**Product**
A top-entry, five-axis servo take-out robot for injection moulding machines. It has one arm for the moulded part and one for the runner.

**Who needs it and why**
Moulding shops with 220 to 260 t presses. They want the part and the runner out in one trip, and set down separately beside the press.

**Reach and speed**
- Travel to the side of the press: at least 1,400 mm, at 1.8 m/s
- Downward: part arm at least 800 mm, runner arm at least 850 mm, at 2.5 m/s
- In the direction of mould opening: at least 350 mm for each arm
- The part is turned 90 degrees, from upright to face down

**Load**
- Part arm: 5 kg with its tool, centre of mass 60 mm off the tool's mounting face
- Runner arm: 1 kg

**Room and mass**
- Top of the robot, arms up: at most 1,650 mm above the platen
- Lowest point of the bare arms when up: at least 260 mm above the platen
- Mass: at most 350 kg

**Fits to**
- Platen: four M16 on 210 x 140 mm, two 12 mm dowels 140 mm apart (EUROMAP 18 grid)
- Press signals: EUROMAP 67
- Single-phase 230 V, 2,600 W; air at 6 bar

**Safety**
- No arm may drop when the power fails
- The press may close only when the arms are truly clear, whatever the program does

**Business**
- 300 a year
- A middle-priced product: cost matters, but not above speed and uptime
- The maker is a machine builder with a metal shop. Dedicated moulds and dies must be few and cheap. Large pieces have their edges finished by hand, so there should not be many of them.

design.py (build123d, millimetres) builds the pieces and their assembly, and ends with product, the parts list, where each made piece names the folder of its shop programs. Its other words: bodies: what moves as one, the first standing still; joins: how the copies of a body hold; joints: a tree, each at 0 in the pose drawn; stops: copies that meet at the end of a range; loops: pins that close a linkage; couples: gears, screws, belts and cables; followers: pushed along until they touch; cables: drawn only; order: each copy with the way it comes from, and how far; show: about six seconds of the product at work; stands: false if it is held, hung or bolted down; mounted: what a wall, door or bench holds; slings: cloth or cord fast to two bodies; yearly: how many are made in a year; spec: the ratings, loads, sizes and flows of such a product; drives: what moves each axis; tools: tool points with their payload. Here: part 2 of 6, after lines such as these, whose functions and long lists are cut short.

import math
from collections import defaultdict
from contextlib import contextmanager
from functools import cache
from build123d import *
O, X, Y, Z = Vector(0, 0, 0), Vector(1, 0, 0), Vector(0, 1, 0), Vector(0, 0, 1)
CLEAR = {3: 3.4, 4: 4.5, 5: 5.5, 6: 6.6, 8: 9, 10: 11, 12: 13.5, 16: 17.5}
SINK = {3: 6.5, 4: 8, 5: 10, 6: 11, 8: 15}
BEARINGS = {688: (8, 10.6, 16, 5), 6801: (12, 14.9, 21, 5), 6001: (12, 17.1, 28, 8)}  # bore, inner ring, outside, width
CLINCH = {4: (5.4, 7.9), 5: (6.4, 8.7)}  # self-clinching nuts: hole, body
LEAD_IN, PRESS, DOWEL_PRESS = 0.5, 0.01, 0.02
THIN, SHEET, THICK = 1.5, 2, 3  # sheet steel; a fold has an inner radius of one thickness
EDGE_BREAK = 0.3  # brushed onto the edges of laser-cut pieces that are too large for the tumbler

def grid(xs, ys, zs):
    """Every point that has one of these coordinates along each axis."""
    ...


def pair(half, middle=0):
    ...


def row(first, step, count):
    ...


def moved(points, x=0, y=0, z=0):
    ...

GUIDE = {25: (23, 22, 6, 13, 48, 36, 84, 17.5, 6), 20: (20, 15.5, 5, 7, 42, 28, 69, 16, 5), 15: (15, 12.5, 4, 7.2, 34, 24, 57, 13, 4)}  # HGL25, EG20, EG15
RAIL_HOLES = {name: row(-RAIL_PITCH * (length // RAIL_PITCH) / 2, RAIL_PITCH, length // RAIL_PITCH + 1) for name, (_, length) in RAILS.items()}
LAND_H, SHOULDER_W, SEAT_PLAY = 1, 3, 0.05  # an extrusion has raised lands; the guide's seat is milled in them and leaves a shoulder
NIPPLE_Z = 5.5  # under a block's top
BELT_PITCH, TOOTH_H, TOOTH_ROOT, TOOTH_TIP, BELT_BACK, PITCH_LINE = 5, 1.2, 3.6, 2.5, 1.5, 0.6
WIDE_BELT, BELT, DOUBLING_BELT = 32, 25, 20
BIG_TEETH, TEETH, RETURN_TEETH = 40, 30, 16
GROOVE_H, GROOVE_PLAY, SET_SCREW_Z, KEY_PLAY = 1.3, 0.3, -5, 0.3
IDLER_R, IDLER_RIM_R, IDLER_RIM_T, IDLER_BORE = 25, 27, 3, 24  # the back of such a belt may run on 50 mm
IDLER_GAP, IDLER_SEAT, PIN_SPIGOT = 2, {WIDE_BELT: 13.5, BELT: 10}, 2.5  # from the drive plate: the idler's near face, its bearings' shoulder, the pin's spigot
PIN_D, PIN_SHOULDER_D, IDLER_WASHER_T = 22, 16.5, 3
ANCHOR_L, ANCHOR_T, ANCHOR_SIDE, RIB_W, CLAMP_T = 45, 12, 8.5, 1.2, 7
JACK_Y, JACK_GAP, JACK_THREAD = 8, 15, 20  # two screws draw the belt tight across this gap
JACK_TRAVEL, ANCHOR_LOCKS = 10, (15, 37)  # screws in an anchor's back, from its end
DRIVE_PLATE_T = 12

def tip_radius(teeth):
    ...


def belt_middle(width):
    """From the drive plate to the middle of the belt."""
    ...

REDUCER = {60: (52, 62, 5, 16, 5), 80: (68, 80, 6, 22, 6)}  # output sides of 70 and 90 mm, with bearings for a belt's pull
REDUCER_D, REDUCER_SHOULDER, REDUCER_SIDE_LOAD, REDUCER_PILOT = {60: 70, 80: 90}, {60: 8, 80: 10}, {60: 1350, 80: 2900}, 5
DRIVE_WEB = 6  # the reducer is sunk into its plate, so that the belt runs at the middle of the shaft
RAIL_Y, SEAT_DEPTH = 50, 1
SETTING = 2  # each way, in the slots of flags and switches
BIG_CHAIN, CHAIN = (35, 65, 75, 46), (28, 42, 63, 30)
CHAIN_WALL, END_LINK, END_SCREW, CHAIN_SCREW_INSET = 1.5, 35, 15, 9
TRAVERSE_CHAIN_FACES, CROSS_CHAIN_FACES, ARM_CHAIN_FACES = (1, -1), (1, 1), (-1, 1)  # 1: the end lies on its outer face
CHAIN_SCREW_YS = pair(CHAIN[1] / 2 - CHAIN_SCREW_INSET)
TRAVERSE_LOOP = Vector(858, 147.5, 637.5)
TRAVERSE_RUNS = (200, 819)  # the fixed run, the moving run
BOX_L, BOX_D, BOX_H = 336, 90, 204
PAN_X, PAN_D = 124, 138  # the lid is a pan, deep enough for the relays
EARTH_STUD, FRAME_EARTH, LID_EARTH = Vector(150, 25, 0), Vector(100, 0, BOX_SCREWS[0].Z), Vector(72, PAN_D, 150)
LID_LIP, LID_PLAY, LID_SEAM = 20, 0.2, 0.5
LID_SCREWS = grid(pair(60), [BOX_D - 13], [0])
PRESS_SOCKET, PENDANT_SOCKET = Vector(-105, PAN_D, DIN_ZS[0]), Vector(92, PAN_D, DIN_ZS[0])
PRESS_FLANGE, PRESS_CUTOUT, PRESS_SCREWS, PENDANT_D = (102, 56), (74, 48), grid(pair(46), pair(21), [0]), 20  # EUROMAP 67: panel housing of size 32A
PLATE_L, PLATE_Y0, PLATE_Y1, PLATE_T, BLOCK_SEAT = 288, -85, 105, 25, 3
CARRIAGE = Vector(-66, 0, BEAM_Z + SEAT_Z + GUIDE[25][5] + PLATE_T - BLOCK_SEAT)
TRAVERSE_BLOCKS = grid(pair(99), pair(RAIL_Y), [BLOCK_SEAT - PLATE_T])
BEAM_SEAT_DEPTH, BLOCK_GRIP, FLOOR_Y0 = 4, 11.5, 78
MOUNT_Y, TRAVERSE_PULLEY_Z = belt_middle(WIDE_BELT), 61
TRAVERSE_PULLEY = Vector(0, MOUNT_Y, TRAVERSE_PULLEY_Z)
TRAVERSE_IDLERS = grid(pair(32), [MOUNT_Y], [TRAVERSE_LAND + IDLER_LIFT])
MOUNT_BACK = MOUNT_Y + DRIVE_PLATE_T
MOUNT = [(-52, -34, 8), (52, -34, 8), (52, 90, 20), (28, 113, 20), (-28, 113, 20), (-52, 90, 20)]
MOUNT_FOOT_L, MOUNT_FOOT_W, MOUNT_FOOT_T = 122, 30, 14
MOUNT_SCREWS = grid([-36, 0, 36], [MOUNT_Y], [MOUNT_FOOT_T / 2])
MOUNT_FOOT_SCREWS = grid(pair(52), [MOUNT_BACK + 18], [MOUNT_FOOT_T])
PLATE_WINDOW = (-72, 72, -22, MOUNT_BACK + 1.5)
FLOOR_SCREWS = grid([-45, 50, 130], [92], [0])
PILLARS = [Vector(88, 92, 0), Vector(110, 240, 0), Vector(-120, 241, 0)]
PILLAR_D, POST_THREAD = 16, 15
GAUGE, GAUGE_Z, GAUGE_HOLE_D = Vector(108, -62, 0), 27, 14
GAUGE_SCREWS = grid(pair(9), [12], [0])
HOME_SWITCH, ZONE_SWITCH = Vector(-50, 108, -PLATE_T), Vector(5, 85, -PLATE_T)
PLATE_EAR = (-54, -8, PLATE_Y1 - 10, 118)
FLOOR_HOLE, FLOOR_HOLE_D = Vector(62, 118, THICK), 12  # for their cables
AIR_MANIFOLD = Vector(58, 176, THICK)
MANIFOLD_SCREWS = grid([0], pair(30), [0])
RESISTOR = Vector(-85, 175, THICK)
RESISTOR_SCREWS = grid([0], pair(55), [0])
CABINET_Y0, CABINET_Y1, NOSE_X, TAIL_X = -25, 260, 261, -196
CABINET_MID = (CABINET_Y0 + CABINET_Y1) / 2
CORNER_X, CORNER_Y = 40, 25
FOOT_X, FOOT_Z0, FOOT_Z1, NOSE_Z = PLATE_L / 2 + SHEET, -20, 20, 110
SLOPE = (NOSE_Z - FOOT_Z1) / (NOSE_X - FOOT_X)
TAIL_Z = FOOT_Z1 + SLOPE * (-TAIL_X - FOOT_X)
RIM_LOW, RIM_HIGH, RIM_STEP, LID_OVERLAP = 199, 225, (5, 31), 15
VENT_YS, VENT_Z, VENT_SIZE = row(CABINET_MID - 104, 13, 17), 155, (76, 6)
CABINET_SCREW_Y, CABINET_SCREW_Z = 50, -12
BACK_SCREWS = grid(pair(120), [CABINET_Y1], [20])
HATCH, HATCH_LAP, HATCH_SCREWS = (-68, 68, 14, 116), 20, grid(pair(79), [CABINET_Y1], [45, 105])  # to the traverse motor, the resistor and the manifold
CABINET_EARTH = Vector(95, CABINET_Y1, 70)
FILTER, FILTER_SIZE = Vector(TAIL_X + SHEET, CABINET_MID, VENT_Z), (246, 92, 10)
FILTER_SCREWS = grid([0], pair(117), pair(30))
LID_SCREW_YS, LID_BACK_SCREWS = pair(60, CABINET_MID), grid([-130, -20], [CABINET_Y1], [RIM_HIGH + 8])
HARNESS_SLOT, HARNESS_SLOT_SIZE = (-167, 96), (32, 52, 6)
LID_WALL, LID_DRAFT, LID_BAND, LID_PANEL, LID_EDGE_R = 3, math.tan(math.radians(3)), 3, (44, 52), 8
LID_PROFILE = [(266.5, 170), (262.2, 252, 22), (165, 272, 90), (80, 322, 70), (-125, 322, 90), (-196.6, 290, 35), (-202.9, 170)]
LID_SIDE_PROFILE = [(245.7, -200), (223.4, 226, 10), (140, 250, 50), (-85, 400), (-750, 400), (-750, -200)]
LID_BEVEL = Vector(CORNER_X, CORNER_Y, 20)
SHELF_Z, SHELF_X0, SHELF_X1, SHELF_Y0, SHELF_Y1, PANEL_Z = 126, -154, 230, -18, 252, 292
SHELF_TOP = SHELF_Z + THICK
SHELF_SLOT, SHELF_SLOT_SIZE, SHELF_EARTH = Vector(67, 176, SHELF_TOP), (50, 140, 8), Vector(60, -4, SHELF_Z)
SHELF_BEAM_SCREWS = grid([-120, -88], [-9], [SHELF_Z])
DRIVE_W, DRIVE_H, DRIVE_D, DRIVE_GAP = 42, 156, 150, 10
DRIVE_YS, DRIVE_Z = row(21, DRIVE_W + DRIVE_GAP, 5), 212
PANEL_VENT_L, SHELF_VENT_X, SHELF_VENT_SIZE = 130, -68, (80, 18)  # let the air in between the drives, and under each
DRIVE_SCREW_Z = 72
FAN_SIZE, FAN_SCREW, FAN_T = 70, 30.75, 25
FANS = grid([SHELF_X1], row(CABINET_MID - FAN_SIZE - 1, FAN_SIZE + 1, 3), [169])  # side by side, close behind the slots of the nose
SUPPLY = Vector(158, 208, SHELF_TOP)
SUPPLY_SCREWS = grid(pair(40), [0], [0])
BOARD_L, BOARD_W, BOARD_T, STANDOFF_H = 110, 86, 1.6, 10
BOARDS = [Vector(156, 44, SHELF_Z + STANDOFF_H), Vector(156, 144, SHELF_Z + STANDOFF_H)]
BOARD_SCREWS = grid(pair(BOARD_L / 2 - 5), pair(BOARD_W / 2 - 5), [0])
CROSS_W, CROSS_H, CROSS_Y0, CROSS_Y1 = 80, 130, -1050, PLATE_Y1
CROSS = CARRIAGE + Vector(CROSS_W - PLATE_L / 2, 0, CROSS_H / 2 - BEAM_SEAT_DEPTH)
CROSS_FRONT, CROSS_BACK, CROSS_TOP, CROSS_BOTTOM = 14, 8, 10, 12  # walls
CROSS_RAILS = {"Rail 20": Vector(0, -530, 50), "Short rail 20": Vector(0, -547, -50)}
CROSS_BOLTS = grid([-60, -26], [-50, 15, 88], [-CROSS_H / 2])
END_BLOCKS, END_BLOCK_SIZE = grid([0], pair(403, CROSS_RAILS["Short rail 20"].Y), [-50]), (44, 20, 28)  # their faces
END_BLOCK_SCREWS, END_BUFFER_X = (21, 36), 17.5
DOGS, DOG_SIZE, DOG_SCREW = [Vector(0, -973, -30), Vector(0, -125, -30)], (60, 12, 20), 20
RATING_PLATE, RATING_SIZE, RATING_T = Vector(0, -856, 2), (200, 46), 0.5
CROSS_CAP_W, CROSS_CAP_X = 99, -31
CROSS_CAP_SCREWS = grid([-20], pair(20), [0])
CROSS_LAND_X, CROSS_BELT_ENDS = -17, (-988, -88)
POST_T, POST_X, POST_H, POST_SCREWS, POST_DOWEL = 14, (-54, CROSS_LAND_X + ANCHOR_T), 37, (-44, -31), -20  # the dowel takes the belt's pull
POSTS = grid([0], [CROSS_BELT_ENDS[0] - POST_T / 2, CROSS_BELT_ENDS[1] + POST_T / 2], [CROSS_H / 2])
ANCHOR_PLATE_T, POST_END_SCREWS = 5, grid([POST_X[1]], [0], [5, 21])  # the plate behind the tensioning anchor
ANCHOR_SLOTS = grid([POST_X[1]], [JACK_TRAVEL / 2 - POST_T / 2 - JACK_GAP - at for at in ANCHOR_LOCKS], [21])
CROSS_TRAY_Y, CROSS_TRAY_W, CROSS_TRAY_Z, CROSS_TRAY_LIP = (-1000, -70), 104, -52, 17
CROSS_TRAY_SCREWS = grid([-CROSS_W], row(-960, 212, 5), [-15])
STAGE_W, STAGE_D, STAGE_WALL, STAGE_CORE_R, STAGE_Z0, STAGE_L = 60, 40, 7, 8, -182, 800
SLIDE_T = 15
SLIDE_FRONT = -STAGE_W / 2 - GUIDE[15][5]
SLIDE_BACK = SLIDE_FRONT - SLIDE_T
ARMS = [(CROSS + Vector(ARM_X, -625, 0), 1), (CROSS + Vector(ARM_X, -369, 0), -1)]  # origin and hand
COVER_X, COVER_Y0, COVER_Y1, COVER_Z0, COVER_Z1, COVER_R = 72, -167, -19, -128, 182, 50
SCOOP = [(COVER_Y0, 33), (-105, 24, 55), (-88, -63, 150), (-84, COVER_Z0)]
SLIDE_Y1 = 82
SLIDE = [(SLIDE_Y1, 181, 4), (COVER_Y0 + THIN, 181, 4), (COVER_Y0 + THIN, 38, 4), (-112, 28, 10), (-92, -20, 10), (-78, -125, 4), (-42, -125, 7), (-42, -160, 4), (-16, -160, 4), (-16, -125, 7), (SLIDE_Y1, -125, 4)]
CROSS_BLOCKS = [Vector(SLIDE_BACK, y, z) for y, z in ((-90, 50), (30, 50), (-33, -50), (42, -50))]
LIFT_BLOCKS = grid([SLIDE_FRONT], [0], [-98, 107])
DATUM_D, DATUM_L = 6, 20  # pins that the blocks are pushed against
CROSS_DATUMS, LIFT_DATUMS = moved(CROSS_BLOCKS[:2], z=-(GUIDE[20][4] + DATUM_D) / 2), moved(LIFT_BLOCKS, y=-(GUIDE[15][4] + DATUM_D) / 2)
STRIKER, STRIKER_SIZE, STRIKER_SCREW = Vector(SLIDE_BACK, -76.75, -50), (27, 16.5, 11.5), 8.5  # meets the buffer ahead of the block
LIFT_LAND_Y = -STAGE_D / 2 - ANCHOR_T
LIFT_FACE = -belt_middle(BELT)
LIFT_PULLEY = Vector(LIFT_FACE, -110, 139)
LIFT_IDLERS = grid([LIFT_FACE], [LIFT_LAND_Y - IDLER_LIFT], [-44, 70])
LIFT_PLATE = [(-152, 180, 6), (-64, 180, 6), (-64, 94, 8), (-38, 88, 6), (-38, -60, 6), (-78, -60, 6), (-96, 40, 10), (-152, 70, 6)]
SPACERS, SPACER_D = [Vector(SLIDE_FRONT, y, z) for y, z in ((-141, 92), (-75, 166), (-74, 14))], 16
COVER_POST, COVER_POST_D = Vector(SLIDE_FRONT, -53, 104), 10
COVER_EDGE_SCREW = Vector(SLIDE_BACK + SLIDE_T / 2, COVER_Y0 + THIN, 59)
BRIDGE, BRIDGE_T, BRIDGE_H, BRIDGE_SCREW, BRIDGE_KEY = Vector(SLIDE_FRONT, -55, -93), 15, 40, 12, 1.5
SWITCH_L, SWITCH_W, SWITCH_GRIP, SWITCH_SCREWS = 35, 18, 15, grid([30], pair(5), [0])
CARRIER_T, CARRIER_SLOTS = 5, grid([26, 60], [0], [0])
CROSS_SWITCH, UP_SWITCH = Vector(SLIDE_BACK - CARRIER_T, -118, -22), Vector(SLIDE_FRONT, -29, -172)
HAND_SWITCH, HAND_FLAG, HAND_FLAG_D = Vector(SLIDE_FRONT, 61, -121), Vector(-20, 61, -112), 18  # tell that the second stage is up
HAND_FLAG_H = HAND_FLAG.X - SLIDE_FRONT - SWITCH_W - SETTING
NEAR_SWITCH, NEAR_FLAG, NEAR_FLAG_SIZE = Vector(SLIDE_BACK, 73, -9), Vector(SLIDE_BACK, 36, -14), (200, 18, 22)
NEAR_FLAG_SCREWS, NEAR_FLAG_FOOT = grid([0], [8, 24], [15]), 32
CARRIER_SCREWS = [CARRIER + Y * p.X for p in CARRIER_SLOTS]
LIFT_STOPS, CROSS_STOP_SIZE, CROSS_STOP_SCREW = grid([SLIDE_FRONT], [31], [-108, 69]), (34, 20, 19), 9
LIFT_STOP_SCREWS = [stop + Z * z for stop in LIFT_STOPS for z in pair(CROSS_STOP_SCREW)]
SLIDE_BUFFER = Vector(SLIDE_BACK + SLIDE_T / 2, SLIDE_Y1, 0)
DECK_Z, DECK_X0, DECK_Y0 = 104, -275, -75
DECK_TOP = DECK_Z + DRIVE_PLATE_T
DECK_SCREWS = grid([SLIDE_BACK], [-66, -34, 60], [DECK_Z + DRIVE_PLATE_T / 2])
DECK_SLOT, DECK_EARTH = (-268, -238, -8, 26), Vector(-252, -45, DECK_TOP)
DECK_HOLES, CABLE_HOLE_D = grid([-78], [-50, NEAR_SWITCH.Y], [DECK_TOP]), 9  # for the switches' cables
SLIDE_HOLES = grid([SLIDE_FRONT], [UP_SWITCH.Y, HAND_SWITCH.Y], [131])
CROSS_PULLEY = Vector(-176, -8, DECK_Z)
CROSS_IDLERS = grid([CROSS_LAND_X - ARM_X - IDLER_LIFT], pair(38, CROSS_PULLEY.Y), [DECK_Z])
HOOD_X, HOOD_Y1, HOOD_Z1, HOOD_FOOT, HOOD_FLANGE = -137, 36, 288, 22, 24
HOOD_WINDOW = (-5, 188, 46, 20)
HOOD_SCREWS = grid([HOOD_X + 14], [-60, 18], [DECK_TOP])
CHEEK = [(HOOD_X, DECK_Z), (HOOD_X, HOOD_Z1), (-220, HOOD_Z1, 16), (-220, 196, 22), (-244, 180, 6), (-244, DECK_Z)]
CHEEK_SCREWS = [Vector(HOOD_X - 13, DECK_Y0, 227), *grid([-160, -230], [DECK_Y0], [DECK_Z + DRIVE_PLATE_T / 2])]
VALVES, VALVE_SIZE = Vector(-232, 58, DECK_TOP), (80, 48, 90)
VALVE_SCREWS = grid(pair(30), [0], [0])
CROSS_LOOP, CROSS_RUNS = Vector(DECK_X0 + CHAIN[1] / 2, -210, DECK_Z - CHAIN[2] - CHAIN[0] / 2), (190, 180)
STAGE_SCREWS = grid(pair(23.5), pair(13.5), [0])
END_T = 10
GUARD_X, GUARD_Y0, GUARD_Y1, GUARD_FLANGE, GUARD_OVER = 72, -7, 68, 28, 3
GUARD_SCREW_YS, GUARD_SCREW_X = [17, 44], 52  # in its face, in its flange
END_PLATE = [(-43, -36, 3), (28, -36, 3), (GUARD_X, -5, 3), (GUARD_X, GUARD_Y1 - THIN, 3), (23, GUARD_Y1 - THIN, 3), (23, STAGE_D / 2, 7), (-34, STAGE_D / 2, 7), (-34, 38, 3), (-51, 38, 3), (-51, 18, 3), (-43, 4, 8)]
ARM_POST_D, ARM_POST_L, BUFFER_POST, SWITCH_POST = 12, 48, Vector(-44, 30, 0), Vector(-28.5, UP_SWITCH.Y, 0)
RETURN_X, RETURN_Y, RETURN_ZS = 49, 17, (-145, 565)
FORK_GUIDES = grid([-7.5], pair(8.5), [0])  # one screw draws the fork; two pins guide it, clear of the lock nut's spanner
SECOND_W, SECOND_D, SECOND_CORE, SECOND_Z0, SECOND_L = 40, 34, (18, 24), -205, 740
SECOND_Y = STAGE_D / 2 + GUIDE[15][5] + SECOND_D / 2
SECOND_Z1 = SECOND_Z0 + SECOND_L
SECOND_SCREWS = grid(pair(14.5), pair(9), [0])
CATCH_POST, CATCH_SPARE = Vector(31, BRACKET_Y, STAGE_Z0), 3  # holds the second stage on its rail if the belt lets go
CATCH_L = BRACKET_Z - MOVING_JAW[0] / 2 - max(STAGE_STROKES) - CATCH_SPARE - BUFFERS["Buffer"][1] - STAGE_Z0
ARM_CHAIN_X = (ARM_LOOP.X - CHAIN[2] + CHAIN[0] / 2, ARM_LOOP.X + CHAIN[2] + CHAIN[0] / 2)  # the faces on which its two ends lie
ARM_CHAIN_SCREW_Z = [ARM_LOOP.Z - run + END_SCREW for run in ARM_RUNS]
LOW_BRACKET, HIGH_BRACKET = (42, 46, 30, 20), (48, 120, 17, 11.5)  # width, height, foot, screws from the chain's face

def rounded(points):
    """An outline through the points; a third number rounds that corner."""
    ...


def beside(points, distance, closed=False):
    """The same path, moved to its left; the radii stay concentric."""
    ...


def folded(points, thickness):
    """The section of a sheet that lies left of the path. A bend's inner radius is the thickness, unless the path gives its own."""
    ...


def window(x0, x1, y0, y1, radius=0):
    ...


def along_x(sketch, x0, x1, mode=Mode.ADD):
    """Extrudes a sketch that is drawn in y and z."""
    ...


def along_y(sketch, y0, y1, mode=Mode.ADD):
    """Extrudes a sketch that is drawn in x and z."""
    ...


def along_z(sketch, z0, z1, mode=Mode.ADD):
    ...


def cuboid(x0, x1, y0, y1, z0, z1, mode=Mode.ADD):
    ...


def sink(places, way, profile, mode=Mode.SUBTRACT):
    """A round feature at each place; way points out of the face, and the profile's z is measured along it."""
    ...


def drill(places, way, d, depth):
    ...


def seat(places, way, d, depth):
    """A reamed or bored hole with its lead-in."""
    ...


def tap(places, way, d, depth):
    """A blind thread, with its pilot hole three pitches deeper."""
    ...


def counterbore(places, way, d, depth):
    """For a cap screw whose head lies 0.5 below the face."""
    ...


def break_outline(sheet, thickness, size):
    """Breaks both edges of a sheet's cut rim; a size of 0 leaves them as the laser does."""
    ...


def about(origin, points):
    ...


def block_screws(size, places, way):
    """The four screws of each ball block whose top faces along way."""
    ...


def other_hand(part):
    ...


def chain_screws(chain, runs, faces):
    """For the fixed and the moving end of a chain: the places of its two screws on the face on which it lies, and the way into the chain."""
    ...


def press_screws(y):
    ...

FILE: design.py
def make_box_lid(edge_break=EDGE_BREAK):
    low, high, back, bend = -THIN - LID_PLAY, BOX_H + THIN + LID_PLAY, BOX_D + 2 * THIN, 2 * THIN
    lip, end = BOX_D - LID_LIP, low - BOX_L / 2
    walls = folded([(BOX_L / 2, back), (PAN_X, back), (PAN_X, PAN_D), (end, PAN_D), (end, lip)], THIN)
    with BuildPart() as lid:
        along_x(folded([(lip, low), (PAN_D, low), (PAN_D, high), (lip, high)], THIN), end + bend, PAN_X - bend)
        along_z(walls, low + bend, high - bend)
        along_z(walls & window(-BOX_L, BOX_L, 0, PAN_D - bend - THIN), low + THIN + LID_SEAM, high - THIN - LID_SEAM)  # the walls widen to close the corners
        for z in (low, high - THIN):
            cuboid(end, PAN_X, lip, PAN_D - bend - THIN, z, z + THIN)
        break_outline(lid, THIN, edge_break)
        drill(moved(LID_SCREWS, z=low), -Z, CLEAR[4], THIN)
        drill(moved(LID_SCREWS, z=high), Z, CLEAR[4], THIN)
        with BuildSketch(Plane.XZ.offset(-PAN_D)):
            with Locations((PRESS_SOCKET.X, PRESS_SOCKET.Z)):
                RectangleRounded(*PRESS_CUTOUT, 2)
        extrude(amount=THIN, mode=Mode.SUBTRACT)
        drill(press_screws(PAN_D), Y, CLEAR[4], THIN)
        drill([PENDANT_SOCKET], Y, PENDANT_D + 0.4, THIN)
        drill([LID_EARTH], Y, 5, THIN)
    return lid.part


# ================================================================ Belt drives

def anchor_screws(width, z):
    return grid(row(7.5, 15, 3), pair(width / 2 + 4), [z])


def belt_anchor(width):
    """Its ribs stand between the belt's teeth; z = 0 is the belt's land. Square ribs."""
    with BuildPart() as anchor:
        cuboid(0, ANCHOR_L, -width / 2 - ANCHOR_SIDE, width / 2 + ANCHOR_SIDE, -ANCHOR_T, -GROOVE_H)
        with BuildSketch():
            with Locations((ANCHOR_L / 2, 0)), GridLocations(BELT_PITCH, 0, 9, 1):
                Rectangle(RIB_W, width)
        extrude(amount=-GROOVE_H)
        drill(anchor_screws(width, 0), Z, 4, ANCHOR_T)
        tap(grid([0], pair(JACK_Y), [-ANCHOR_T / 2]), -X, 5, JACK_THREAD)
        if width == BELT:
            tap(grid(ANCHOR_LOCKS, [0], [-ANCHOR_T]), -Z, 4, 7)
    return anchor.part


def belt_clamp(width):
    with BuildPart() as clamp:
        cuboid(0, ANCHOR_L, -width / 2 - ANCHOR_SIDE, width / 2 + ANCHOR_SIDE, -GROOVE_H, CLAMP_T - GROOVE_H)
        cuboid(0, ANCHOR_L, -width / 2 - 0.25, width / 2 + 0.25, -GROOVE_H, BELT_BACK, Mode.SUBTRACT)
        drill(anchor_screws(width, CLAMP_T - GROOVE_H), Z, CLEAR[4], CLAMP_T)
    return clamp.part


def make_wide_anchor():
    return belt_anchor(WIDE_BELT)


def make_wide_clamp():
    return belt_clamp(WIDE_BELT)


def make_belt_anchor():
    return belt_anchor(BELT)


def make_belt_clamp():
    return belt_clamp(BELT)


def pulley_outline(teeth):
    """AT5 grooves; the first lies on +x."""
    tip, points = tip_radius(teeth), []
    mouth, floor = (TOOTH_ROOT + GROOVE_PLAY) / 2, (TOOTH_TIP + GROOVE_PLAY) / 2
    groove = [(math.sqrt(tip ** 2 - mouth ** 2), -mouth), (tip - GROOVE_H, -floor), (tip - GROOVE_H, floor), (math.sqrt(tip ** 2 - mouth ** 2), mouth)]
    for k in range(teeth):
        points += [tuple(Vector(p).rotate(Axis.Z, 360 * k / teeth))[:2] for p in groove]
    return points


def key_top(shaft, key):
    return shaft / 2 + key / 2 - 0.5


def drive_pulley(teeth, frame, width):
    """Keyed to the reducer's shaft and against its shoulder, with a set screw on the key. Cut from toothed bar, as the hob cuts involutes only."""
    shaft, key = REDUCER[frame][3:]
    near, far = REDUCER_SHOULDER[frame] - DRIVE_WEB - belt_middle(width), width / 2 + 1
    with BuildPart() as pulley:
        along_z(rounded(pulley_outline(teeth)), near, far)
        seat([Z * near], -Z, shaft, far - near)
        cuboid(0, key_top(shaft, key) + KEY_PLAY, -key / 2, key / 2, near, far, Mode.SUBTRACT)  # DIN 6885
        drill([Vector(tip_radius(teeth), 0, SET_SCREW_Z)], X, 4, tip_radius(teeth) - shaft / 2)
    return pulley.part


def make_traverse_pulley():
    return drive_pulley(BIG_TEETH, 80, WIDE_BELT)


def make_drive_pulley():
    return drive_pulley(TEETH, 60, BELT)


def idler(width):
    """Runs on two bearings 6001; z = 0 is the drive plate's face."""
    near, far, bore = IDLER_GAP, 2 * belt_middle(width) - IDLER_GAP, (BEARINGS[6001][2] - PRESS) / 2
    with BuildPart() as wheel:
        with BuildSketch(Plane.XZ):
            Polygon((IDLER_BORE / 2, near), (IDLER_RIM_R, near), (IDLER_RIM_R, near + IDLER_RIM_T), (IDLER_R, near + IDLER_RIM_T), (IDLER_R, far - IDLER_RIM_T), (IDLER_RIM_R, far - IDLER_RIM_T),
                    (IDLER_RIM_R, far), (bore + LEAD_IN, far), (bore, far - LEAD_IN), (bore, IDLER_SEAT[width]), (IDLER_BORE / 2, IDLER_SEAT[width]), align=None)
        revolve(axis=Axis.Z)
    return wheel.part


def make_wide_idler():
    return idler(WIDE_BELT)


def make_idler():
    return idler(BELT)


def idler_pin(width):
    """Stands on a broad foot; its shoulder touches the inner ring only."""
    shoulder, bore, journal = IDLER_SEAT[width], CLEAR[6] / 2, BEARINGS[6001][0] / 2
    end = shoulder + 2 * BEARINGS[6001][3] - 0.2
    with BuildPart() as pin:
        with BuildSketch(Plane.XZ):
            Polygon((bore, 0.3 - PIN_SPIGOT), (4.99 - LEAD_IN, 0.3 - PIN_SPIGOT), (4.99, 0.3 + LEAD_IN - PIN_SPIGOT), (4.99, 0), (PIN_D / 2, 0), (PIN_D / 2, shoulder - 1),
                    (PIN_SHOULDER_D / 2, shoulder - 1), (PIN_SHOULDER_D / 2, shoulder), (journal, shoulder), (journal, end - LEAD_IN), (journal - LEAD_IN, end), (bore, end), align=None)
        revolve(axis=Axis.Z)
    return pin.part


def make_wide_idler_pin():
    return idler_pin(WIDE_BELT)


def make_idler_pin():
    return idler_pin(BELT)


def washer(outside, screw, thickness):
    with BuildPart() as disc:
        Cylinder(outside / 2, thickness, align=(Align.CENTER, Align.CENTER, Align.MIN))
        chamfer(disc.edges().sort_by(Axis.Z)[-1], 0.3)
        drill([Z * thickness], Z, CLEAR[screw], thickness)
    return disc.part


def make_idler_washer():
    return washer(PIN_SHOULDER_D, 6, IDLER_WASHER_T)


def reducer_screws(frame, along, across):
    return [way * side * REDUCER[frame][1] / 2 for way in (along, across) for side in (-1, 1)]


def drive_seats(frame, pulley, idlers, way):
    """In a drive plate whose pulley side faces along way: the reducer's recess, pilot and screws, and the idlers' pins."""
    pilot, _, screw, _, _ = REDUCER[frame]
    drill([pulley - way * DRIVE_PLATE_T], -way, REDUCER_D[frame] + 1, DRIVE_PLATE_T - DRIVE_WEB)
    seat([pulley - way * DRIVE_WEB], -way, pilot, DRIVE_WEB)
    drill(about(pulley, reducer_screws(frame, *[axis for axis in (X, Y, Z) if not axis.dot(way)])), way, CLEAR[screw], DRIVE_WEB)
    drill(idlers, way, 6, DRIVE_PLATE_T)
    seat(idlers, way, 10, PIN_SPIGOT)


# ================================================================ Carriage and cabinet

def make_carriage_plate():
    half = PLATE_L / 2
    with BuildPart() as plate:
        cuboid(-half, half, PLATE_Y0, PLATE_Y1, -PLATE_T, 0)
        along_z(window(*PLATE_EAR, 4), -PLATE_T, 0)
        cuboid(-half, CROSS_W - half, PLATE_Y0, PLATE_Y1, -BEAM_SEAT_DEPTH, 0, Mode.SUBTRACT)  # its shoulder squares the crosswise beam
        block = GUIDE[25][4] / 2
        for lane in ((-RAIL_Y - block - 1, block - RAIL_Y), pair(block + 1, RAIL_Y)):  # milled seats of the blocks; the front pair lies against its shoulder
            cuboid(-half, half, *lane, -PLATE_T, BLOCK_SEAT - PLATE_T, Mode.SUBTRACT)
        along_z(window(*PLATE_WINDOW, 9), -PLATE_T, 0, Mode.SUBTRACT)
        for screw in block_screws(25, TRAVERSE_BLOCKS, Z):
            sink([screw], -Z, [(CLEAR[6] / 2, 0), (CLEAR[6] / 2, -BLOCK_GRIP), (SINK[6] / 2, -BLOCK_GRIP), (SINK[6] / 2, -PLATE_T)])
        drill(about(CROSS - CARRIAGE, CROSS_BOLTS), Z, 8, PLATE_T)
        drill(moved(MOUNT_FOOT_SCREWS, z=-MOUNT_FOOT_T) + FLOOR_SCREWS, Z, 6, PLATE_T)
        drill(PILLARS[:1], Z, CLEAR[6], PLATE_T)
        tap(about(GAUGE, GAUGE_SCREWS), Z, 4, 8)
        tap(switch_screws(HOME_SWITCH, X, -Z) + switch_screws(ZONE_SWITCH, X, -Z), -Z, 3, 8)
        for side in (-1, 1):
            tap([Vector(side * half, CABINET_SCREW_Y, CABINET_SCREW_Z)], X * side, 5, 10)
    return plate.part


def make_motor_mount():
    with BuildPart() as mount:
        along_y(rounded(MOUNT), MOUNT_Y, MOUNT_BACK)
        drive_seats(80, TRAVERSE_PULLEY, TRAVERSE_IDLERS, -Y)
        counterbore(MOUNT_SCREWS, -Y, 6, DRIVE_PLATE_T)
    return mount.part


def make_mount_foot():
    with BuildPart() as foot:
        cuboid(-MOUNT_FOOT_L / 2, MOUNT_FOOT_L / 2, 0, MOUNT_FOOT_W, 0, MOUNT_FOOT_T)
        counterbore(moved(MOUNT_FOOT_SCREWS, y=-MOUNT_BACK), Z, 6, MOUNT_FOOT_T)
        tap(moved(MOUNT_SCREWS, y=-MOUNT_Y), -Y, 6, 12)
    return foot.part


def make_cabinet_floor():
    back = CABINET_Y1 - SHEET
    with BuildPart() as floor:
        along_x(folded([(FLOOR_Y0, 0), (back, 0), (back, 32)], THICK), 1 - PLATE_L / 2, PLATE_L / 2 - 1)
        along_z(window(-PLATE_L, CROSS_W - PLATE_L / 2 + 2 + LAND_H, 0, PLATE_Y1 + 2, 3), 0, THICK, Mode.SUBTRACT)
        drill(moved(FLOOR_SCREWS + PILLARS, z=THICK), Z, CLEAR[6], THICK)
        drill(about(TRAVERSE_LOOP - CARRIAGE, chain_screws(BIG_CHAIN, TRAVERSE_RUNS, TRAVERSE_CHAIN_FACES)[1][0]), Z, CLINCH[4][0], THICK)
        drill(about(AIR_MANIFOLD, MANIFOLD_SCREWS) + about(RESISTOR, RESISTOR_SCREWS), Z, CLINCH[4][0], THICK)
        drill(moved(BACK_SCREWS, y=-SHEET), Y, CLINCH[5][0], THICK)
        drill([FLOOR_HOLE], Z, FLOOR_HOLE_D, THICK)
        along_y(window(*HATCH, 6), back - THICK, back, Mode.SUBTRACT)
    return floor.part


def make_gauge_bracket():
    with BuildPart() as bracket:
        along_x(folded([(0, 54), (0, 0), (32, 0)], SHEET), -22, 18)
        drill(moved(GAUGE_SCREWS, z=SHEET), Z, CLEAR[4], SHEET)
        drill(grid(pair(10), [0], [GAUGE_Z]), -Y, CLEAR[3], SHEET)
        drill([Z * GAUGE_Z], -Y, 12, SHEET)
    return bracket.part


def cabinet_wall():
    """The front wall with its corner facet, before any openings."""
    corner = NOSE_X - CORNER_X
    corner_z = NOSE_Z - SLOPE * (CORNER_X + 2)  # the lower edge is level across the bend
    low, high = RIM_LOW + LID_OVERLAP, RIM_HIGH + LID_OVERLAP
    facet = Plane((corner, CABINET_Y0, 0), x_dir=(CORNER_X, CORNER_Y, 0), z_dir=(CORNER_Y, -CORNER_X, 0))
    facet_l = math.hypot(CORNER_X, CORNER_Y)
    with BuildPart() as wall:
        along_z(folded([(TAIL_X, CABINET_Y0), (corner, CABINET_Y0), (NOSE_X, CABINET_Y0 + CORNER_Y)], SHEET), 0, high)
        along_y(rounded([(FOOT_X, 0), (corner + 3, 0), (corner + 3, corner_z), (corner - 2, corner_z), (FOOT_X, FOOT_Z1)]), CABINET_Y0, CABINET_Y0 + 6, Mode.SUBTRACT)
        extrude(facet * rounded([(2, 0), (facet_l + 1, 0), (facet_l + 1, NOSE_Z), (facet_l, NOSE_Z), (2, corner_z + 2.5)]), 4, both=True, mode=Mode.SUBTRACT)
        along_y(rounded([(-FOOT_X, 0), (-FOOT_X, FOOT_Z1), (TAIL_X, TAIL_Z), (TAIL_X, 0)]), CABINET_Y0, 0, Mode.SUBTRACT)
        along_y(rounded([(RIM_STEP[0] + 6, high), (RIM_STEP[1] + 6, low), (NOSE_X + 1, low), (NOSE_X + 1, high)]), CABINET_Y0, 10, Mode.SUBTRACT)
    return wall.part


def make_cabinet_front(edge_break=EDGE_BREAK):
    with BuildPart() as front:
        add(cabinet_wall())
        along_y(window(-FOOT_X, CROSS_W - PLATE_L / 2 + 1 + LAND_H, -5, CROSS_H - BEAM_SEAT_DEPTH + 1, 2), CABINET_Y0, 0, Mode.SUBTRACT)
        break_outline(front, SHEET, edge_break)
        with BuildSketch(Plane.XZ.offset(-CABINET_Y0)):
            with Locations(HARNESS_SLOT):
                RectangleRounded(*HARNESS_SLOT_SIZE)
            with Locations((GAUGE.X, GAUGE_Z)):
                Circle(GAUGE_HOLE_D / 2)
        extrude(amount=-SHEET, mode=Mode.SUBTRACT)
    return front.part


def make_cabinet_back(edge_break=EDGE_BREAK):
    with BuildPart() as back:
        add(mirror(cabinet_wall(), Plane.XZ.offset(-CABINET_MID), mode=Mode.PRIVATE))
        along_y(window(*HATCH, 6), CABINET_Y1 - SHEET, CABINET_Y1, Mode.SUBTRACT)
        break_outline(back, SHEET, edge_break)
        drill(BACK_SCREWS, Y, CLEAR[5], SHEET)
        drill(LID_BACK_SCREWS + HATCH_SCREWS, Y, CLINCH[4][0], SHEET)
        drill([CABINET_EARTH], Y, 5, SHEET)
    return back.part


def make_cabinet_hatch():
    x0, x1, z0, z1 = HATCH
    with BuildPart() as hatch:
        along_y(window(x0 - HATCH_LAP, x1 + HATCH_LAP, z0 - HATCH_LAP / 2, z1 + HATCH_LAP / 2, 6), 0, SHEET)
        drill(moved(HATCH_SCREWS, y=-CABINET_Y1), -Y, CLEAR[4], SHEET)
    return hatch.part


def make_cabinet_nose():
    inside = CABINET_MID - CABINET_Y0 - SHEET
    slope = Plane((FOOT_X, CABINET_MID, FOOT_Z1), x_dir=(1, 0, SLOPE), z_dir=(-SLOPE, 0, 1))
    stretch = math.hypot(1, SLOPE)
    start, end, narrow = (NOSE_X - CORNER_X - FOOT_X - 2) * stretch, (NOSE_X - FOOT_X - 3) * stretch, inside - CORNER_Y
    with BuildPart() as nose:
        along_y(folded([(FOOT_X, FOOT_Z0), (FOOT_X, FOOT_Z1), (NOSE_X, NOSE_Z), (NOSE_X, RIM_LOW + LID_OVERLAP)], SHEET), CABINET_MID - inside, CABINET_MID + inside)
        for side in (-1, 1):
            extrude(slope * rounded([(start, side * inside), (end, side * narrow), (end + 120, side * narrow), (end + 120, side * inside)]), 120, both=True, mode=Mode.SUBTRACT)
        with BuildSketch(Plane.YZ.offset(NOSE_X)):
            with Locations(*[(y, VENT_Z) for y in VENT_YS]):
                SlotOverall(*VENT_SIZE, rotation=90)
        extrude(amount=-SHEET, mode=Mode.SUBTRACT)
        along_x(window(PLATE_Y1, CABINET_Y1, FOOT_Z0, 0), FOOT_X - SHEET, FOOT_X, Mode.SUBTRACT)
        way_y = pair(BIG_CHAIN[1] / 2 + 3, TRAVERSE_LOOP.Y)
        cuboid(FOOT_X - 4, FOOT_X + 2, *way_y, -1, FOOT_Z1 + 3, Mode.SUBTRACT)  # the chain's way in
        extrude(slope * window(-4, 38, way_y[0] - CABINET_MID, way_y[1] - CABINET_MID), 4, both=True, mode=Mode.SUBTRACT)
        drill([Vector(FOOT_X, CABINET_SCREW_Y, CABINET_SCREW_Z)], X, CLEAR[5], SHEET)
    return nose.part


def make_cabinet_tail():
    with BuildPart() as tail:
        along_y(folded([(TAIL_X, RIM_HIGH + LID_OVERLAP), (TAIL_X, TAIL_Z), (-FOOT_X, FOOT_Z1), (-FOOT_X, FOOT_Z0)], SHEET), CABINET_Y0 + SHEET, CABINET_Y1 - SHEET)
        with BuildSketch(Plane.YZ.offset(TAIL_X)):
            with Locations(*[(y, VENT_Z) for y in VENT_YS]):
                SlotOverall(*VENT_SIZE, rotation=90)  # air inlet
        extrude(amount=SHEET, mode=Mode.SUBTRACT)
        drill(about(FILTER, FILTER_SCREWS), X, CLEAR[4], SHEET)
        drill([Vector(-FOOT_X, CABINET_SCREW_Y, CABINET_SCREW_Z)], -X, CLEAR[5], SHEET)
        drill(grid([TAIL_X], LID_SCREW_YS, [RIM_HIGH + 8]), -X, CLINCH[4][0], SHEET)
    return tail.part


@cache
def lid_form(depth):
    """All that lies deeper than depth under the lid's outside: a raised band along each side, a panel between them, bevelled shoulders."""
    half = CABINET_MID - CABINET_Y0 + 0.3 + LID_WALL
    top = RIM_HIGH + LID_OVERLAP
    sections = [(-40, 2 * LID_BAND), (2 * LID_PANEL[0] - LID_PANEL[1], 2 * LID_BAND), (LID_PANEL[1], 0)]
    sections += [(2 * CABINET_MID - y, rise) for y, rise in sections[::-1]]
    panel = Solid.make_loft([(Plane.XZ.offset(-y) * rounded(beside(LID_PROFILE, depth - rise, True))).wire() for y, rise in sections], ruled=True)
    sides = [(CABINET_MID + half + (top - z) * LID_DRAFT, z) for z in (100, 400)]
    sides += [(2 * CABINET_MID - y, z) for y, z in sides[::-1]]
    across = Plane((0, CABINET_MID - half, 0), x_dir=Z.cross(-LID_BEVEL), z_dir=-LID_BEVEL)
    flat = [(*tuple(across.to_local_coords(Vector(p[0], CABINET_MID - half, p[1])))[:2], *p[2:]) for p in LID_SIDE_PROFILE]
    shoulder = Solid.extrude((across * rounded(beside(flat, depth, True))).face().moved(Pos(LID_BEVEL * -20)), LID_BEVEL * 40)
    with BuildPart() as form:
        along_y(rounded(beside(LID_PROFILE, depth - LID_BAND, True)), -100, 400)
        along_x(rounded(beside(sides, depth, True)), -300, 400, Mode.INTERSECT)
        flanks = form.faces().sort_by(Axis.Y)
        fillet([edge for flank in (flanks[0], flanks[-1]) for edge in flank.edges() if edge.center().Z > RIM_LOW], LID_EDGE_R - depth)
        add(panel, mode=Mode.INTERSECT)
        add(shoulder, mode=Mode.INTERSECT)
        add(shoulder.mirror(Plane.XZ.offset(-CABINET_MID)), mode=Mode.INTERSECT)
    return form.part


def make_cabinet_lid():
    with BuildPart() as lid:
        add(lid_form(0))
        add(lid_form(LID_WALL), mode=Mode.SUBTRACT)
        along_y(rounded([(-300, 0), (400, 0), (400, RIM_LOW), (RIM_STEP[1], RIM_LOW), (RIM_STEP[0], RIM_HIGH), (-300, RIM_HIGH)]), -100, 400, Mode.SUBTRACT)
        drill(moved(LID_BACK_SCREWS, y=10), Y, CLEAR[4], 20)
        drill(grid([TAIL_X - 10], LID_SCREW_YS, [RIM_HIGH + 8]), -X, CLEAR[4], 20)
    return lid.part


def fan_screws():
    return [p for fan in FANS for p in about(fan, grid([0], pair(FAN_SCREW), pair(FAN_SCREW)))]


def make_shelf():
    fan_y = (FANS[0].Y - FAN_SIZE / 2 - 4, FANS[-1].Y + FAN_SIZE / 2 + 4)
    with BuildPart() as shelf:
        along_y(folded([(SHELF_X0, PANEL_Z), (SHELF_X0, SHELF_Z), (SHELF_X1 - 10, SHELF_Z)], THICK), SHELF_Y0, SHELF_Y1)
        along_y(folded([(SHELF_X1 - 12, SHELF_Z), (SHELF_X1 + THICK, SHELF_Z), (SHELF_X1 + THICK, FANS[0].Z + FAN_SIZE / 2 + 4)], THICK), *fan_y)
        with BuildSketch(Plane(SHELF_SLOT)):
            RectangleRounded(*SHELF_SLOT_SIZE)
            with Locations(*[(SHELF_VENT_X - SHELF_SLOT.X, y - SHELF_SLOT.Y) for y in DRIVE_YS]):
                SlotOverall(*SHELF_VENT_SIZE)
        extrude(amount=-THICK, mode=Mode.SUBTRACT)
        with BuildSketch(Plane.YZ.offset(SHELF_X0)):
            with Locations(*[(y + (DRIVE_W + DRIVE_GAP) / 2, DRIVE_Z) for y in DRIVE_YS[:-1]]):
                SlotOverall(PANEL_VENT_L, DRIVE_GAP, rotation=90)
        extrude(amount=THICK, mode=Mode.SUBTRACT)
        drill([SHELF_EARTH], -Z, 5, THICK)
        drill(moved(PILLARS, z=SHELF_TOP) + moved(SHELF_BEAM_SCREWS, z=THICK), Z, CLEAR[6], THICK)
        drill(grid([SHELF_X0], DRIVE_YS, pair(DRIVE_SCREW_Z, DRIVE_Z)), -X, CLINCH[4][0], THICK)
        drill([Vector(p.X, p.Y, SHELF_TOP) for board in BOARDS for p in about(board, BOARD_SCREWS)], Z, 4.2, THICK)
        drill(about(SUPPLY, SUPPLY_SCREWS), Z, CLEAR[3], THICK)
        drill(FANS, -X, FAN_SIZE - 7, THICK)
        drill(fan_screws(), -X, CLEAR[4], THICK)
    return shelf.part


def pillar(d, length, screw):
    with BuildPart() as post:
        with BuildSketch(Plane.XZ):
            Polygon((0, 0), (d / 2 - LEAD_IN, 0), (d / 2, LEAD_IN), (d / 2, length - LEAD_IN), (d / 2 - LEAD_IN, length), (0, length), align=None)
        revolve(axis=Axis.Z)
        tap([O], -Z, screw, POST_THREAD)
        tap([Z * length], Z, screw, POST_THREAD)
    return post.part


def make_shelf_pillar():
    return pillar(PILLAR_D, SHELF_Z - THICK, 6)


def circuit_board():
    with BuildPart() as board:
        with BuildSketch():
            Rectangle(BOARD_L, BOARD_W)
        extrude(amount=BOARD_T)
        drill(moved(BOARD_SCREWS, z=BOARD_T), Z, 3.2, BOARD_T)
    return board.part


def make_controller_board():
    return circuit_board()


def make_io_board():
    return circuit_board()


# ================================================================ Crosswise beam

def cross_section():
    """As extruded, with a land under each rail."""
    section = window(-CROSS_W, 0, -CROSS_H / 2, CROSS_H / 2, 2) - window(CROSS_BACK - CROSS_W, -CROSS_FRONT, CROSS_BOTTOM - CROSS_H / 2, CROSS_H / 2 - CROSS_TOP, 3)
    half = GUIDE[20][0] / 2
    return section + [window(-1, LAND_H, *sorted((rail.Z + math.copysign(half, rail.Z), rail.Z - math.copysign(half + SHOULDER_W, rail.Z)))) for rail in CROSS_RAILS.values()]

def end_block_ways():
    return [Y * math.copysign(1, CROSS_RAILS["Short rail 20"].Y - face.Y) for face in END_BLOCKS]


def end_block_screws():
    return [face - way * at for face, way in zip(END_BLOCKS, end_block_ways()) for at in END_BLOCK_SCREWS]


def make_cross_beam():
    top = CROSS_H / 2
    with BuildPart() as beam:
        along_y(cross_section(), CROSS_Y0, CROSS_Y1)
        for rail in CROSS_RAILS.values():
            cuboid(0, LAND_H, CROSS_Y0, CROSS_Y1, *pair(GUIDE[20][0] / 2, rail.Z), Mode.SUBTRACT)
        drill([rail + Y * y for name, rail in CROSS_RAILS.items() for y in RAIL_HOLES[name]], X, 5, CROSS_W / 2)
        drill(end_block_screws(), X, 6, CROSS_W / 2)
        drill([dog + Y * y for dog in DOGS for y in pair(DOG_SCREW)], X, 4, CROSS_FRONT)
        drill(CROSS_BOLTS, -Z, CLEAR[8], CROSS_BOTTOM)
        drill(moved(CROSS_BOLTS, z=CROSS_H), Z, 15, CROSS_TOP)  # the driver reaches the bolts through these
        drill([post + X * x for post in POSTS for x in POST_SCREWS], Z, 6, CROSS_TOP)
        seat(moved(POSTS, x=POST_DOWEL), Z, 6.05, CROSS_TOP)
        drill(about(CARRIAGE - CROSS, SHELF_BEAM_SCREWS), Z, 6, CROSS_TOP)
        tap([Vector(CROSS_CAP_X + p.Y, CROSS_Y0 - p.X, top) for p in CROSS_CAP_SCREWS], Z, 4, CROSS_TOP)
        drill(CROSS_TRAY_SCREWS, -X, 5, CROSS_BACK)
    return beam.part


def make_cross_stop():
    length, width, height = CROSS_STOP_SIZE
    with BuildPart() as stop:
        cuboid(-length / 2, length / 2, -width / 2, width / 2, 0, height)
        counterbore(grid(pair(CROSS_STOP_SCREW), [0], [height]), Z, 6, height)
    return stop.part


def make_end_block():
    """Carries a buffer on its face x = 0."""
    length, width, height = END_BLOCK_SIZE
    with BuildPart() as block:
        cuboid(-length, 0, -width / 2, width / 2, 0, height)
        counterbore(grid([-at for at in END_BLOCK_SCREWS], [0], [height]), Z, 6, height)
        tap([Z * END_BUFFER_X], X, 6, 7.5)
    return block.part


def make_striker():
    length, width, height = STRIKER_SIZE
    with BuildPart() as striker:
        cuboid(-length / 2, length / 2, -width / 2, width / 2, 0, height)
        drill(grid(pair(STRIKER_SCREW), [0], [0]), -Z, 5, height)
        drill([Vector(0, width / 2, NIPPLE_Z)], Y, 7, width)  # the block's grease nipple stands in it
    return striker.part


def make_near_flag():
    """Reaches out from the runner's slide, under the switch on the product's."""
    length, width, height = NEAR_FLAG_SIZE
    with BuildPart() as near:
        along_y(folded([(-width, 0), (0, 0), (0, height)], THICK), 0, length)
        cuboid(-2 * THICK - 1, 0, NEAR_FLAG_FOOT, length, 0, height, Mode.SUBTRACT)
        drill(NEAR_FLAG_SCREWS, X, CLEAR[4], THICK)
    return other_hand(near.part)


def make_switch_dog():
    length, width, height = DOG_SIZE
    with BuildPart() as dog:
        cuboid(-length / 2, length / 2, -width / 2, width / 2, 0, height)
        counterbore(grid(pair(DOG_SCREW), [0], [height]), Z, 4, height)
    return dog.part


def make_switch_carrier():
    """Its slots set the switch's gap to the dog."""
    with BuildPart() as carrier:
        with BuildSketch():
            add(window(-SWITCH_W / 2 - 1, CARRIER_SLOTS[-1].X + 8, -SWITCH_W / 2, SWITCH_W / 2, 3))
            with Locations(*CARRIER_SLOTS):
                SlotCenterToCenter(2 * SETTING, CLEAR[4], rotation=90, mode=Mode.SUBTRACT)
        extrude(amount=CARRIER_T)
        drill([X * p.Y for p in SWITCH_SCREWS], -Z, 3, CARRIER_T)
    return carrier.part


def make_rating_plate():
    with BuildPart() as plate:
        with BuildSketch():
            RectangleRounded(*RATING_SIZE, 5)
        extrude(amount=RATING_T)
    return plate.part


def make_belt_post():
    belt_z = DECK_Z - belt_middle(BELT) - CROSS_H / 2
    with BuildPart() as post:
        cuboid(*POST_X, -POST_T / 2, POST_T / 2, 0, POST_H)
        counterbore(grid(POST_SCREWS, [0], [POST_H]), Z, 6, POST_H)
        seat([X * POST_DOWEL], -Z, 6 - DOWEL_PRESS, POST_H)
        drill(grid([CROSS_LAND_X + ANCHOR_T / 2], [POST_T / 2], pair(JACK_Y, belt_z)), Y, CLEAR[5], POST_T)
        tap(POST_END_SCREWS, X, 5, 8.5)
    return post.part


def make_anchor_plate():
    """The tensioning anchor slides on it and is then screwed to it, so that its two long screws only pull."""
    with BuildPart() as plate:
        with BuildSketch(Plane.YZ.offset(POST_X[1])):
            add(window(-POST_T / 2 - JACK_GAP - ANCHOR_L, POST_T / 2, 0, POST_H, 2))
            with Locations(*[(p.Y, p.Z) for p in ANCHOR_SLOTS]):
                SlotCenterToCenter(JACK_TRAVEL, CLEAR[4], mode=Mode.SUBTRACT)
        extrude(amount=ANCHOR_PLATE_T)
        drill(POST_END_SCREWS, -X, CLEAR[5], ANCHOR_PLATE_T)
    return plate.part


def cross_tray_nuts():
    """Under the fixed ends of the two chains."""
    return [origin - CROSS + Vector(CROSS_LOOP.X + y, hand * (CROSS_LOOP.Y + CROSS_RUNS[0] - END_SCREW), CROSS_TRAY_Z) for origin, hand in ARMS for y in CHAIN_SCREW_YS]


def make_cross_tray(edge_break=EDGE_BREAK):
    x0, x1 = -CROSS_W, -CROSS_W - CROSS_TRAY_W
    with BuildPart() as tray:
        along_y(folded([(x1, CROSS_TRAY_Z + CROSS_TRAY_LIP), (x1, CROSS_TRAY_Z), (x0, CROSS_TRAY_Z), (x0, 0)], SHEET), *CROSS_TRAY_Y)
        break_outline(tray, SHEET, edge_break)
        drill(CROSS_TRAY_SCREWS, X, CLEAR[5], SHEET)
        drill(cross_tray_nuts(), -Z, CLINCH[4][0], SHEET)
    return tray.part


# ================================================================ Slides

def switch_screws(place, along, way):
    return [place + along * p.X + way.cross(along) * p.Y for p in SWITCH_SCREWS]


def striker_screws():
    return about(STRIKER, grid([0], [0], pair(STRIKER_SCREW)))


def make_product_slide():
    with BuildPart() as slide:
        along_x(rounded(SLIDE), SLIDE_BACK, SLIDE_FRONT)
        seat([Vector(SLIDE_BACK, LIFT_PULLEY.Y, LIFT_PULLEY.Z)], -X, REDUCER_D[60] + 2, SLIDE_T)
        counterbore(moved(block_screws(20, CROSS_BLOCKS, X) + DECK_SCREWS + striker_screws(), x=SLIDE_T), X, 5, SLIDE_T)
        counterbore(moved(block_screws(15, LIFT_BLOCKS, X), x=-SLIDE_T), -X, 4, SLIDE_T)
        counterbore(moved([COVER_POST, BRIDGE + Z * BRIDGE_SCREW, BRIDGE - Z * BRIDGE_SCREW], x=-SLIDE_T), -X, 5, SLIDE_T)
        with BuildSketch(Plane.YZ.offset(SLIDE_FRONT)):  # holds the bridge bar against turning
            with Locations((BRIDGE.Y, BRIDGE.Z)):
                SlotCenterToCenter(BRIDGE_H, BRIDGE_T + 0.05, rotation=90)
        extrude(amount=-BRIDGE_KEY, mode=Mode.SUBTRACT)
        drill(SPACERS + LIFT_STOP_SCREWS, X, 6, SLIDE_T)
        seat(LIFT_DATUMS + moved(CROSS_DATUMS, x=SLIDE_T), X, DATUM_D - DOWEL_PRESS, SLIDE_T)
        drill(switch_screws(UP_SWITCH, Z, X) + switch_screws(HAND_SWITCH, Z, X), X, 3, SLIDE_T)
        drill(switch_screws(NEAR_SWITCH, Z, -X), -X, 3, SLIDE_T)
        drill(CARRIER_SCREWS + about(NEAR_FLAG, NEAR_FLAG_SCREWS), -X, 4, SLIDE_T)
        drill(SLIDE_HOLES, X, CABLE_HOLE_D, SLIDE_T)
        tap([COVER_EDGE_SCREW], -Y, 4, 10)
        tap([SLIDE_BUFFER], Y, 5, 7.5)
    return slide.part


def make_runner_slide():
    return other_hand(make_product_slide())


def make_product_lift_plate():
    with BuildPart() as plate:
        along_x(rounded(LIFT_PLATE), LIFT_FACE - DRIVE_PLATE_T, LIFT_FACE)
        drive_seats(60, LIFT_PULLEY, LIFT_IDLERS, X)
        counterbore(moved(SPACERS, x=LIFT_FACE - SLIDE_FRONT), X, 6, DRIVE_PLATE_T)
    return plate.part


def make_runner_lift_plate():
    return other_hand(make_product_lift_plate())


def sleeve(outside, bore, length):
    with BuildPart() as ring:
        with BuildSketch(Plane.XZ):
            Polygon((bore / 2, 0), (outside / 2 - 0.3, 0), (outside / 2, 0.3), (outside / 2, length - 0.3), (outside / 2 - 0.3, length), (bore / 2, length), align=None)
        revolve(axis=Axis.Z)
    return ring.part


def make_plate_spacer():
    return sleeve(SPACER_D, CLEAR[6], LIFT_FACE - DRIVE_PLATE_T - SLIDE_FRONT)


def make_cover_post():
    return pillar(COVER_POST_D, COVER_X - THIN - SLIDE_FRONT, 5)


def make_product_deck():
    with BuildPart() as deck:
        along_z(rounded([(DECK_X0, DECK_Y0, 8), (SLIDE_BACK, DECK_Y0), (SLIDE_BACK, SLIDE_Y1), (DECK_X0, SLIDE_Y1, 8)]), DECK_Z, DECK_TOP)
        along_z(window(*DECK_SLOT, 8), DECK_Z, DECK_TOP, Mode.SUBTRACT)
        drive_seats(60, CROSS_PULLEY, CROSS_IDLERS, -Z)
        drill(HOOD_SCREWS, Z, 4, DRIVE_PLATE_T)
        counterbore(moved(about(VALVES, VALVE_SCREWS), z=-DRIVE_PLATE_T), -Z, 4, DRIVE_PLATE_T)
        drill(grid([ARM_CHAIN_X[0] + LOW_BRACKET[3]], [SECOND_Y + y for y in CHAIN_SCREW_YS], [DECK_TOP]), Z, 5, DRIVE_PLATE_T)
        drill([Vector(CROSS_LOOP.X + y, CROSS_LOOP.Y + CROSS_RUNS[1] - END_SCREW, DECK_TOP) for y in CHAIN_SCREW_YS], Z, 4, DRIVE_PLATE_T)
        drill(DECK_HOLES, Z, CABLE_HOLE_D, DRIVE_PLATE_T)
        drill([DECK_EARTH], Z, 5, DRIVE_PLATE_T)
        tap(DECK_SCREWS, X, 5, 12)
        tap(CHEEK_SCREWS[1:], -Y, 4, 8)
    return deck.part


def make_runner_deck():
    return other_hand(make_product_deck())


def make_product_hood():
    with BuildPart() as hood:
        along_y(folded([(HOOD_X - SHEET, HOOD_Z1), (HOOD_X - SHEET, DECK_TOP), (HOOD_X + HOOD_FOOT, DECK_TOP)], SHEET), DECK_Y0 + 2 * SHEET, HOOD_Y1)
        along_z(folded([(HOOD_X - HOOD_FLANGE, DECK_Y0), (HOOD_X, DECK_Y0), (HOOD_X, DECK_Y0 + 10)], SHEET), DECK_TOP + 12, HOOD_Z1)
        with BuildSketch(Plane.YZ.offset(HOOD_X)):
            with Locations(HOOD_WINDOW[:2]):
                RectangleRounded(*HOOD_WINDOW[2:], 8)
        extrude(amount=-SHEET, mode=Mode.SUBTRACT)
        drill(moved(HOOD_SCREWS, z=SHEET), Z, CLEAR[4], SHEET)
        drill(CHEEK_SCREWS[:1], -Y, CLINCH[4][0], SHEET)
    return hood.part


def make_runner_hood():
    return other_hand(make_product_hood())


def make_hood_cheek():
    with BuildPart() as cheek:
        along_y(rounded(CHEEK), -SHEET / 2, SHEET / 2)
        drill(moved(CHEEK_SCREWS, y=SHEET / 2 - DECK_Y0), Y, CLEAR[4], SHEET)
    return cheek.part


def chain_bracket(size, foot_ys, chain_z):
    """The chain's end lies on the face x = 0; the foot points to +x."""
    width, height, foot, screw_x = size
    with BuildPart() as bracket:
        along_y(folded([(0, height), (0, 0), (foot, 0)], SHEET), -width / 2, width / 2)
        drill(grid([screw_x], foot_ys, [SHEET]), Z, CLEAR[5], SHEET)
        drill(grid([0], CHAIN_SCREW_YS, [chain_z]), -X, CLINCH[4][0], SHEET)
    return bracket.part


def make_low_chain_bracket():
    return chain_bracket(LOW_BRACKET, CHAIN_SCREW_YS, ARM_CHAIN_SCREW_Z[0] - DECK_TOP)


def make_high_chain_bracket():
    return chain_bracket(HIGH_BRACKET, pair(SECOND_SCREWS[1].Y), ARM_CHAIN_SCREW_Z[1] - SECOND_Z1)


def make_product_cover(edge_break=EDGE_BREAK):
    with BuildPart() as cover:
        along_z(folded([(SLIDE_BACK, COVER_Y0), (COVER_X, COVER_Y0, COVER_R), (COVER_X, COVER_Y1)], THIN), COVER_Z0, COVER_Z1)
        along_x(rounded([*SCOOP, (COVER_Y0, COVER_Z0)]), SLIDE_BACK, COVER_X, Mode.SUBTRACT)
        break_outline(cover, THIN, edge_break)
        drill(grid([COVER_X], [COVER_POST.Y], [COVER_POST.Z, BRIDGE.Z]), X, CLEAR[5], THIN)
        drill([COVER_EDGE_SCREW - Y * THIN], -Y, CLEAR[4], THIN)
    return cover.part


def make_runner_cover(edge_break=EDGE_BREAK):
    return other_hand(make_product_cover(edge_break))


def make_product_scoop():
    inside = beside([(SLIDE_BACK, COVER_Y0), (COVER_X, COVER_Y0, COVER_R), (COVER_X, COVER_Y1)], THIN + 0.2)
    with BuildPart() as scoop:
        along_x(folded(SCOOP, THIN), SLIDE_BACK, COVER_X)
        along_z(rounded([*inside, (SLIDE_BACK, COVER_Y1)]), COVER_Z0 - 5, COVER_Z1, Mode.INTERSECT)
    return scoop.part


def make_runner_scoop():
    return other_hand(make_product_scoop())


# ================================================================ Arms

def hollow_section(outside, core, core_r):
    with BuildSketch() as section:
        RectangleRounded(*outside, 2)
        RectangleRounded(*core, core_r, mode=Mode.SUBTRACT)
    return section.sketch


def first_section():
    """As extruded, with a land under each rail."""
    land = pair(GUIDE[15][0] / 2 + SHOULDER_W)
    tube = hollow_section((STAGE_W, STAGE_D), (STAGE_W - 2 * STAGE_WALL, STAGE_D - 2 * STAGE_WALL), STAGE_CORE_R)
    return tube + window(*pair(LAND_H, -STAGE_W / 2), *land) + window(*land, *pair(LAND_H, STAGE_D / 2))


def second_section():
    """As extruded, with a land under the blocks."""
    return hollow_section((SECOND_W, SECOND_D), SECOND_CORE, 3) + window(*pair(SECOND_W / 2), -SECOND_D / 2 - LAND_H, 2 - SECOND_D / 2)


def make_first_stage():
    with BuildPart() as stage:
        extrude(first_section(), STAGE_L / 2, both=True)
        rail = pair((GUIDE[15][0] + SEAT_PLAY) / 2)
        cuboid(-STAGE_W, -STAGE_W / 2, *rail, -STAGE_L, STAGE_L, Mode.SUBTRACT)
        cuboid(*rail, STAGE_D / 2, STAGE_D, -STAGE_L, STAGE_L, Mode.SUBTRACT)
        drill(grid([-STAGE_W / 2], [0], RAIL_HOLES["Rail 15"]), -X, 4, STAGE_WALL)
        drill(grid([0], [STAGE_D / 2], RAIL_HOLES["Rail 15"]), Y, 4, STAGE_WALL)
        for side in (-1, 1):
            tap(moved(STAGE_SCREWS, z=side * STAGE_L / 2), Z * side, 5, 12)
    return stage.part


def make_end_plate():
    top = END_T / 2
    with BuildPart() as plate:
        along_z(rounded(END_PLATE), -top, top)
        drill(moved(STAGE_SCREWS + [BUFFER_POST, SWITCH_POST, CATCH_POST - Z * STAGE_Z0, Vector(RETURN_X, RETURN_Y)], z=top), Z, CLEAR[5], END_T)
        drill(grid(pair(JACK_Y), [LIFT_LAND_Y + ANCHOR_T / 2], [top]), Z, CLEAR[5], END_T)
        seat(moved(FORK_GUIDES, RETURN_X, RETURN_Y, top), Z, 6.05, END_T)
        tap(grid([GUARD_X], GUARD_SCREW_YS, [0]), X, 4, 8)
        tap([Vector(GUARD_SCREW_X, GUARD_Y1 - THIN)], Y, 4, 8)
    return plate.part


def make_arm_post():
    """Carries a buffer, or passes the switch that tells that the arm is up."""
    return pillar(ARM_POST_D, ARM_POST_L, 5)


def make_catch_post():
    return pillar(ARM_POST_D, CATCH_L, 5)


def make_hand_flag():
    with BuildPart() as button:
        add(sleeve(HAND_FLAG_D, CLEAR[5], HAND_FLAG_H))
        counterbore([Z * HAND_FLAG_H], Z, 5, HAND_FLAG_H)
    return button.part
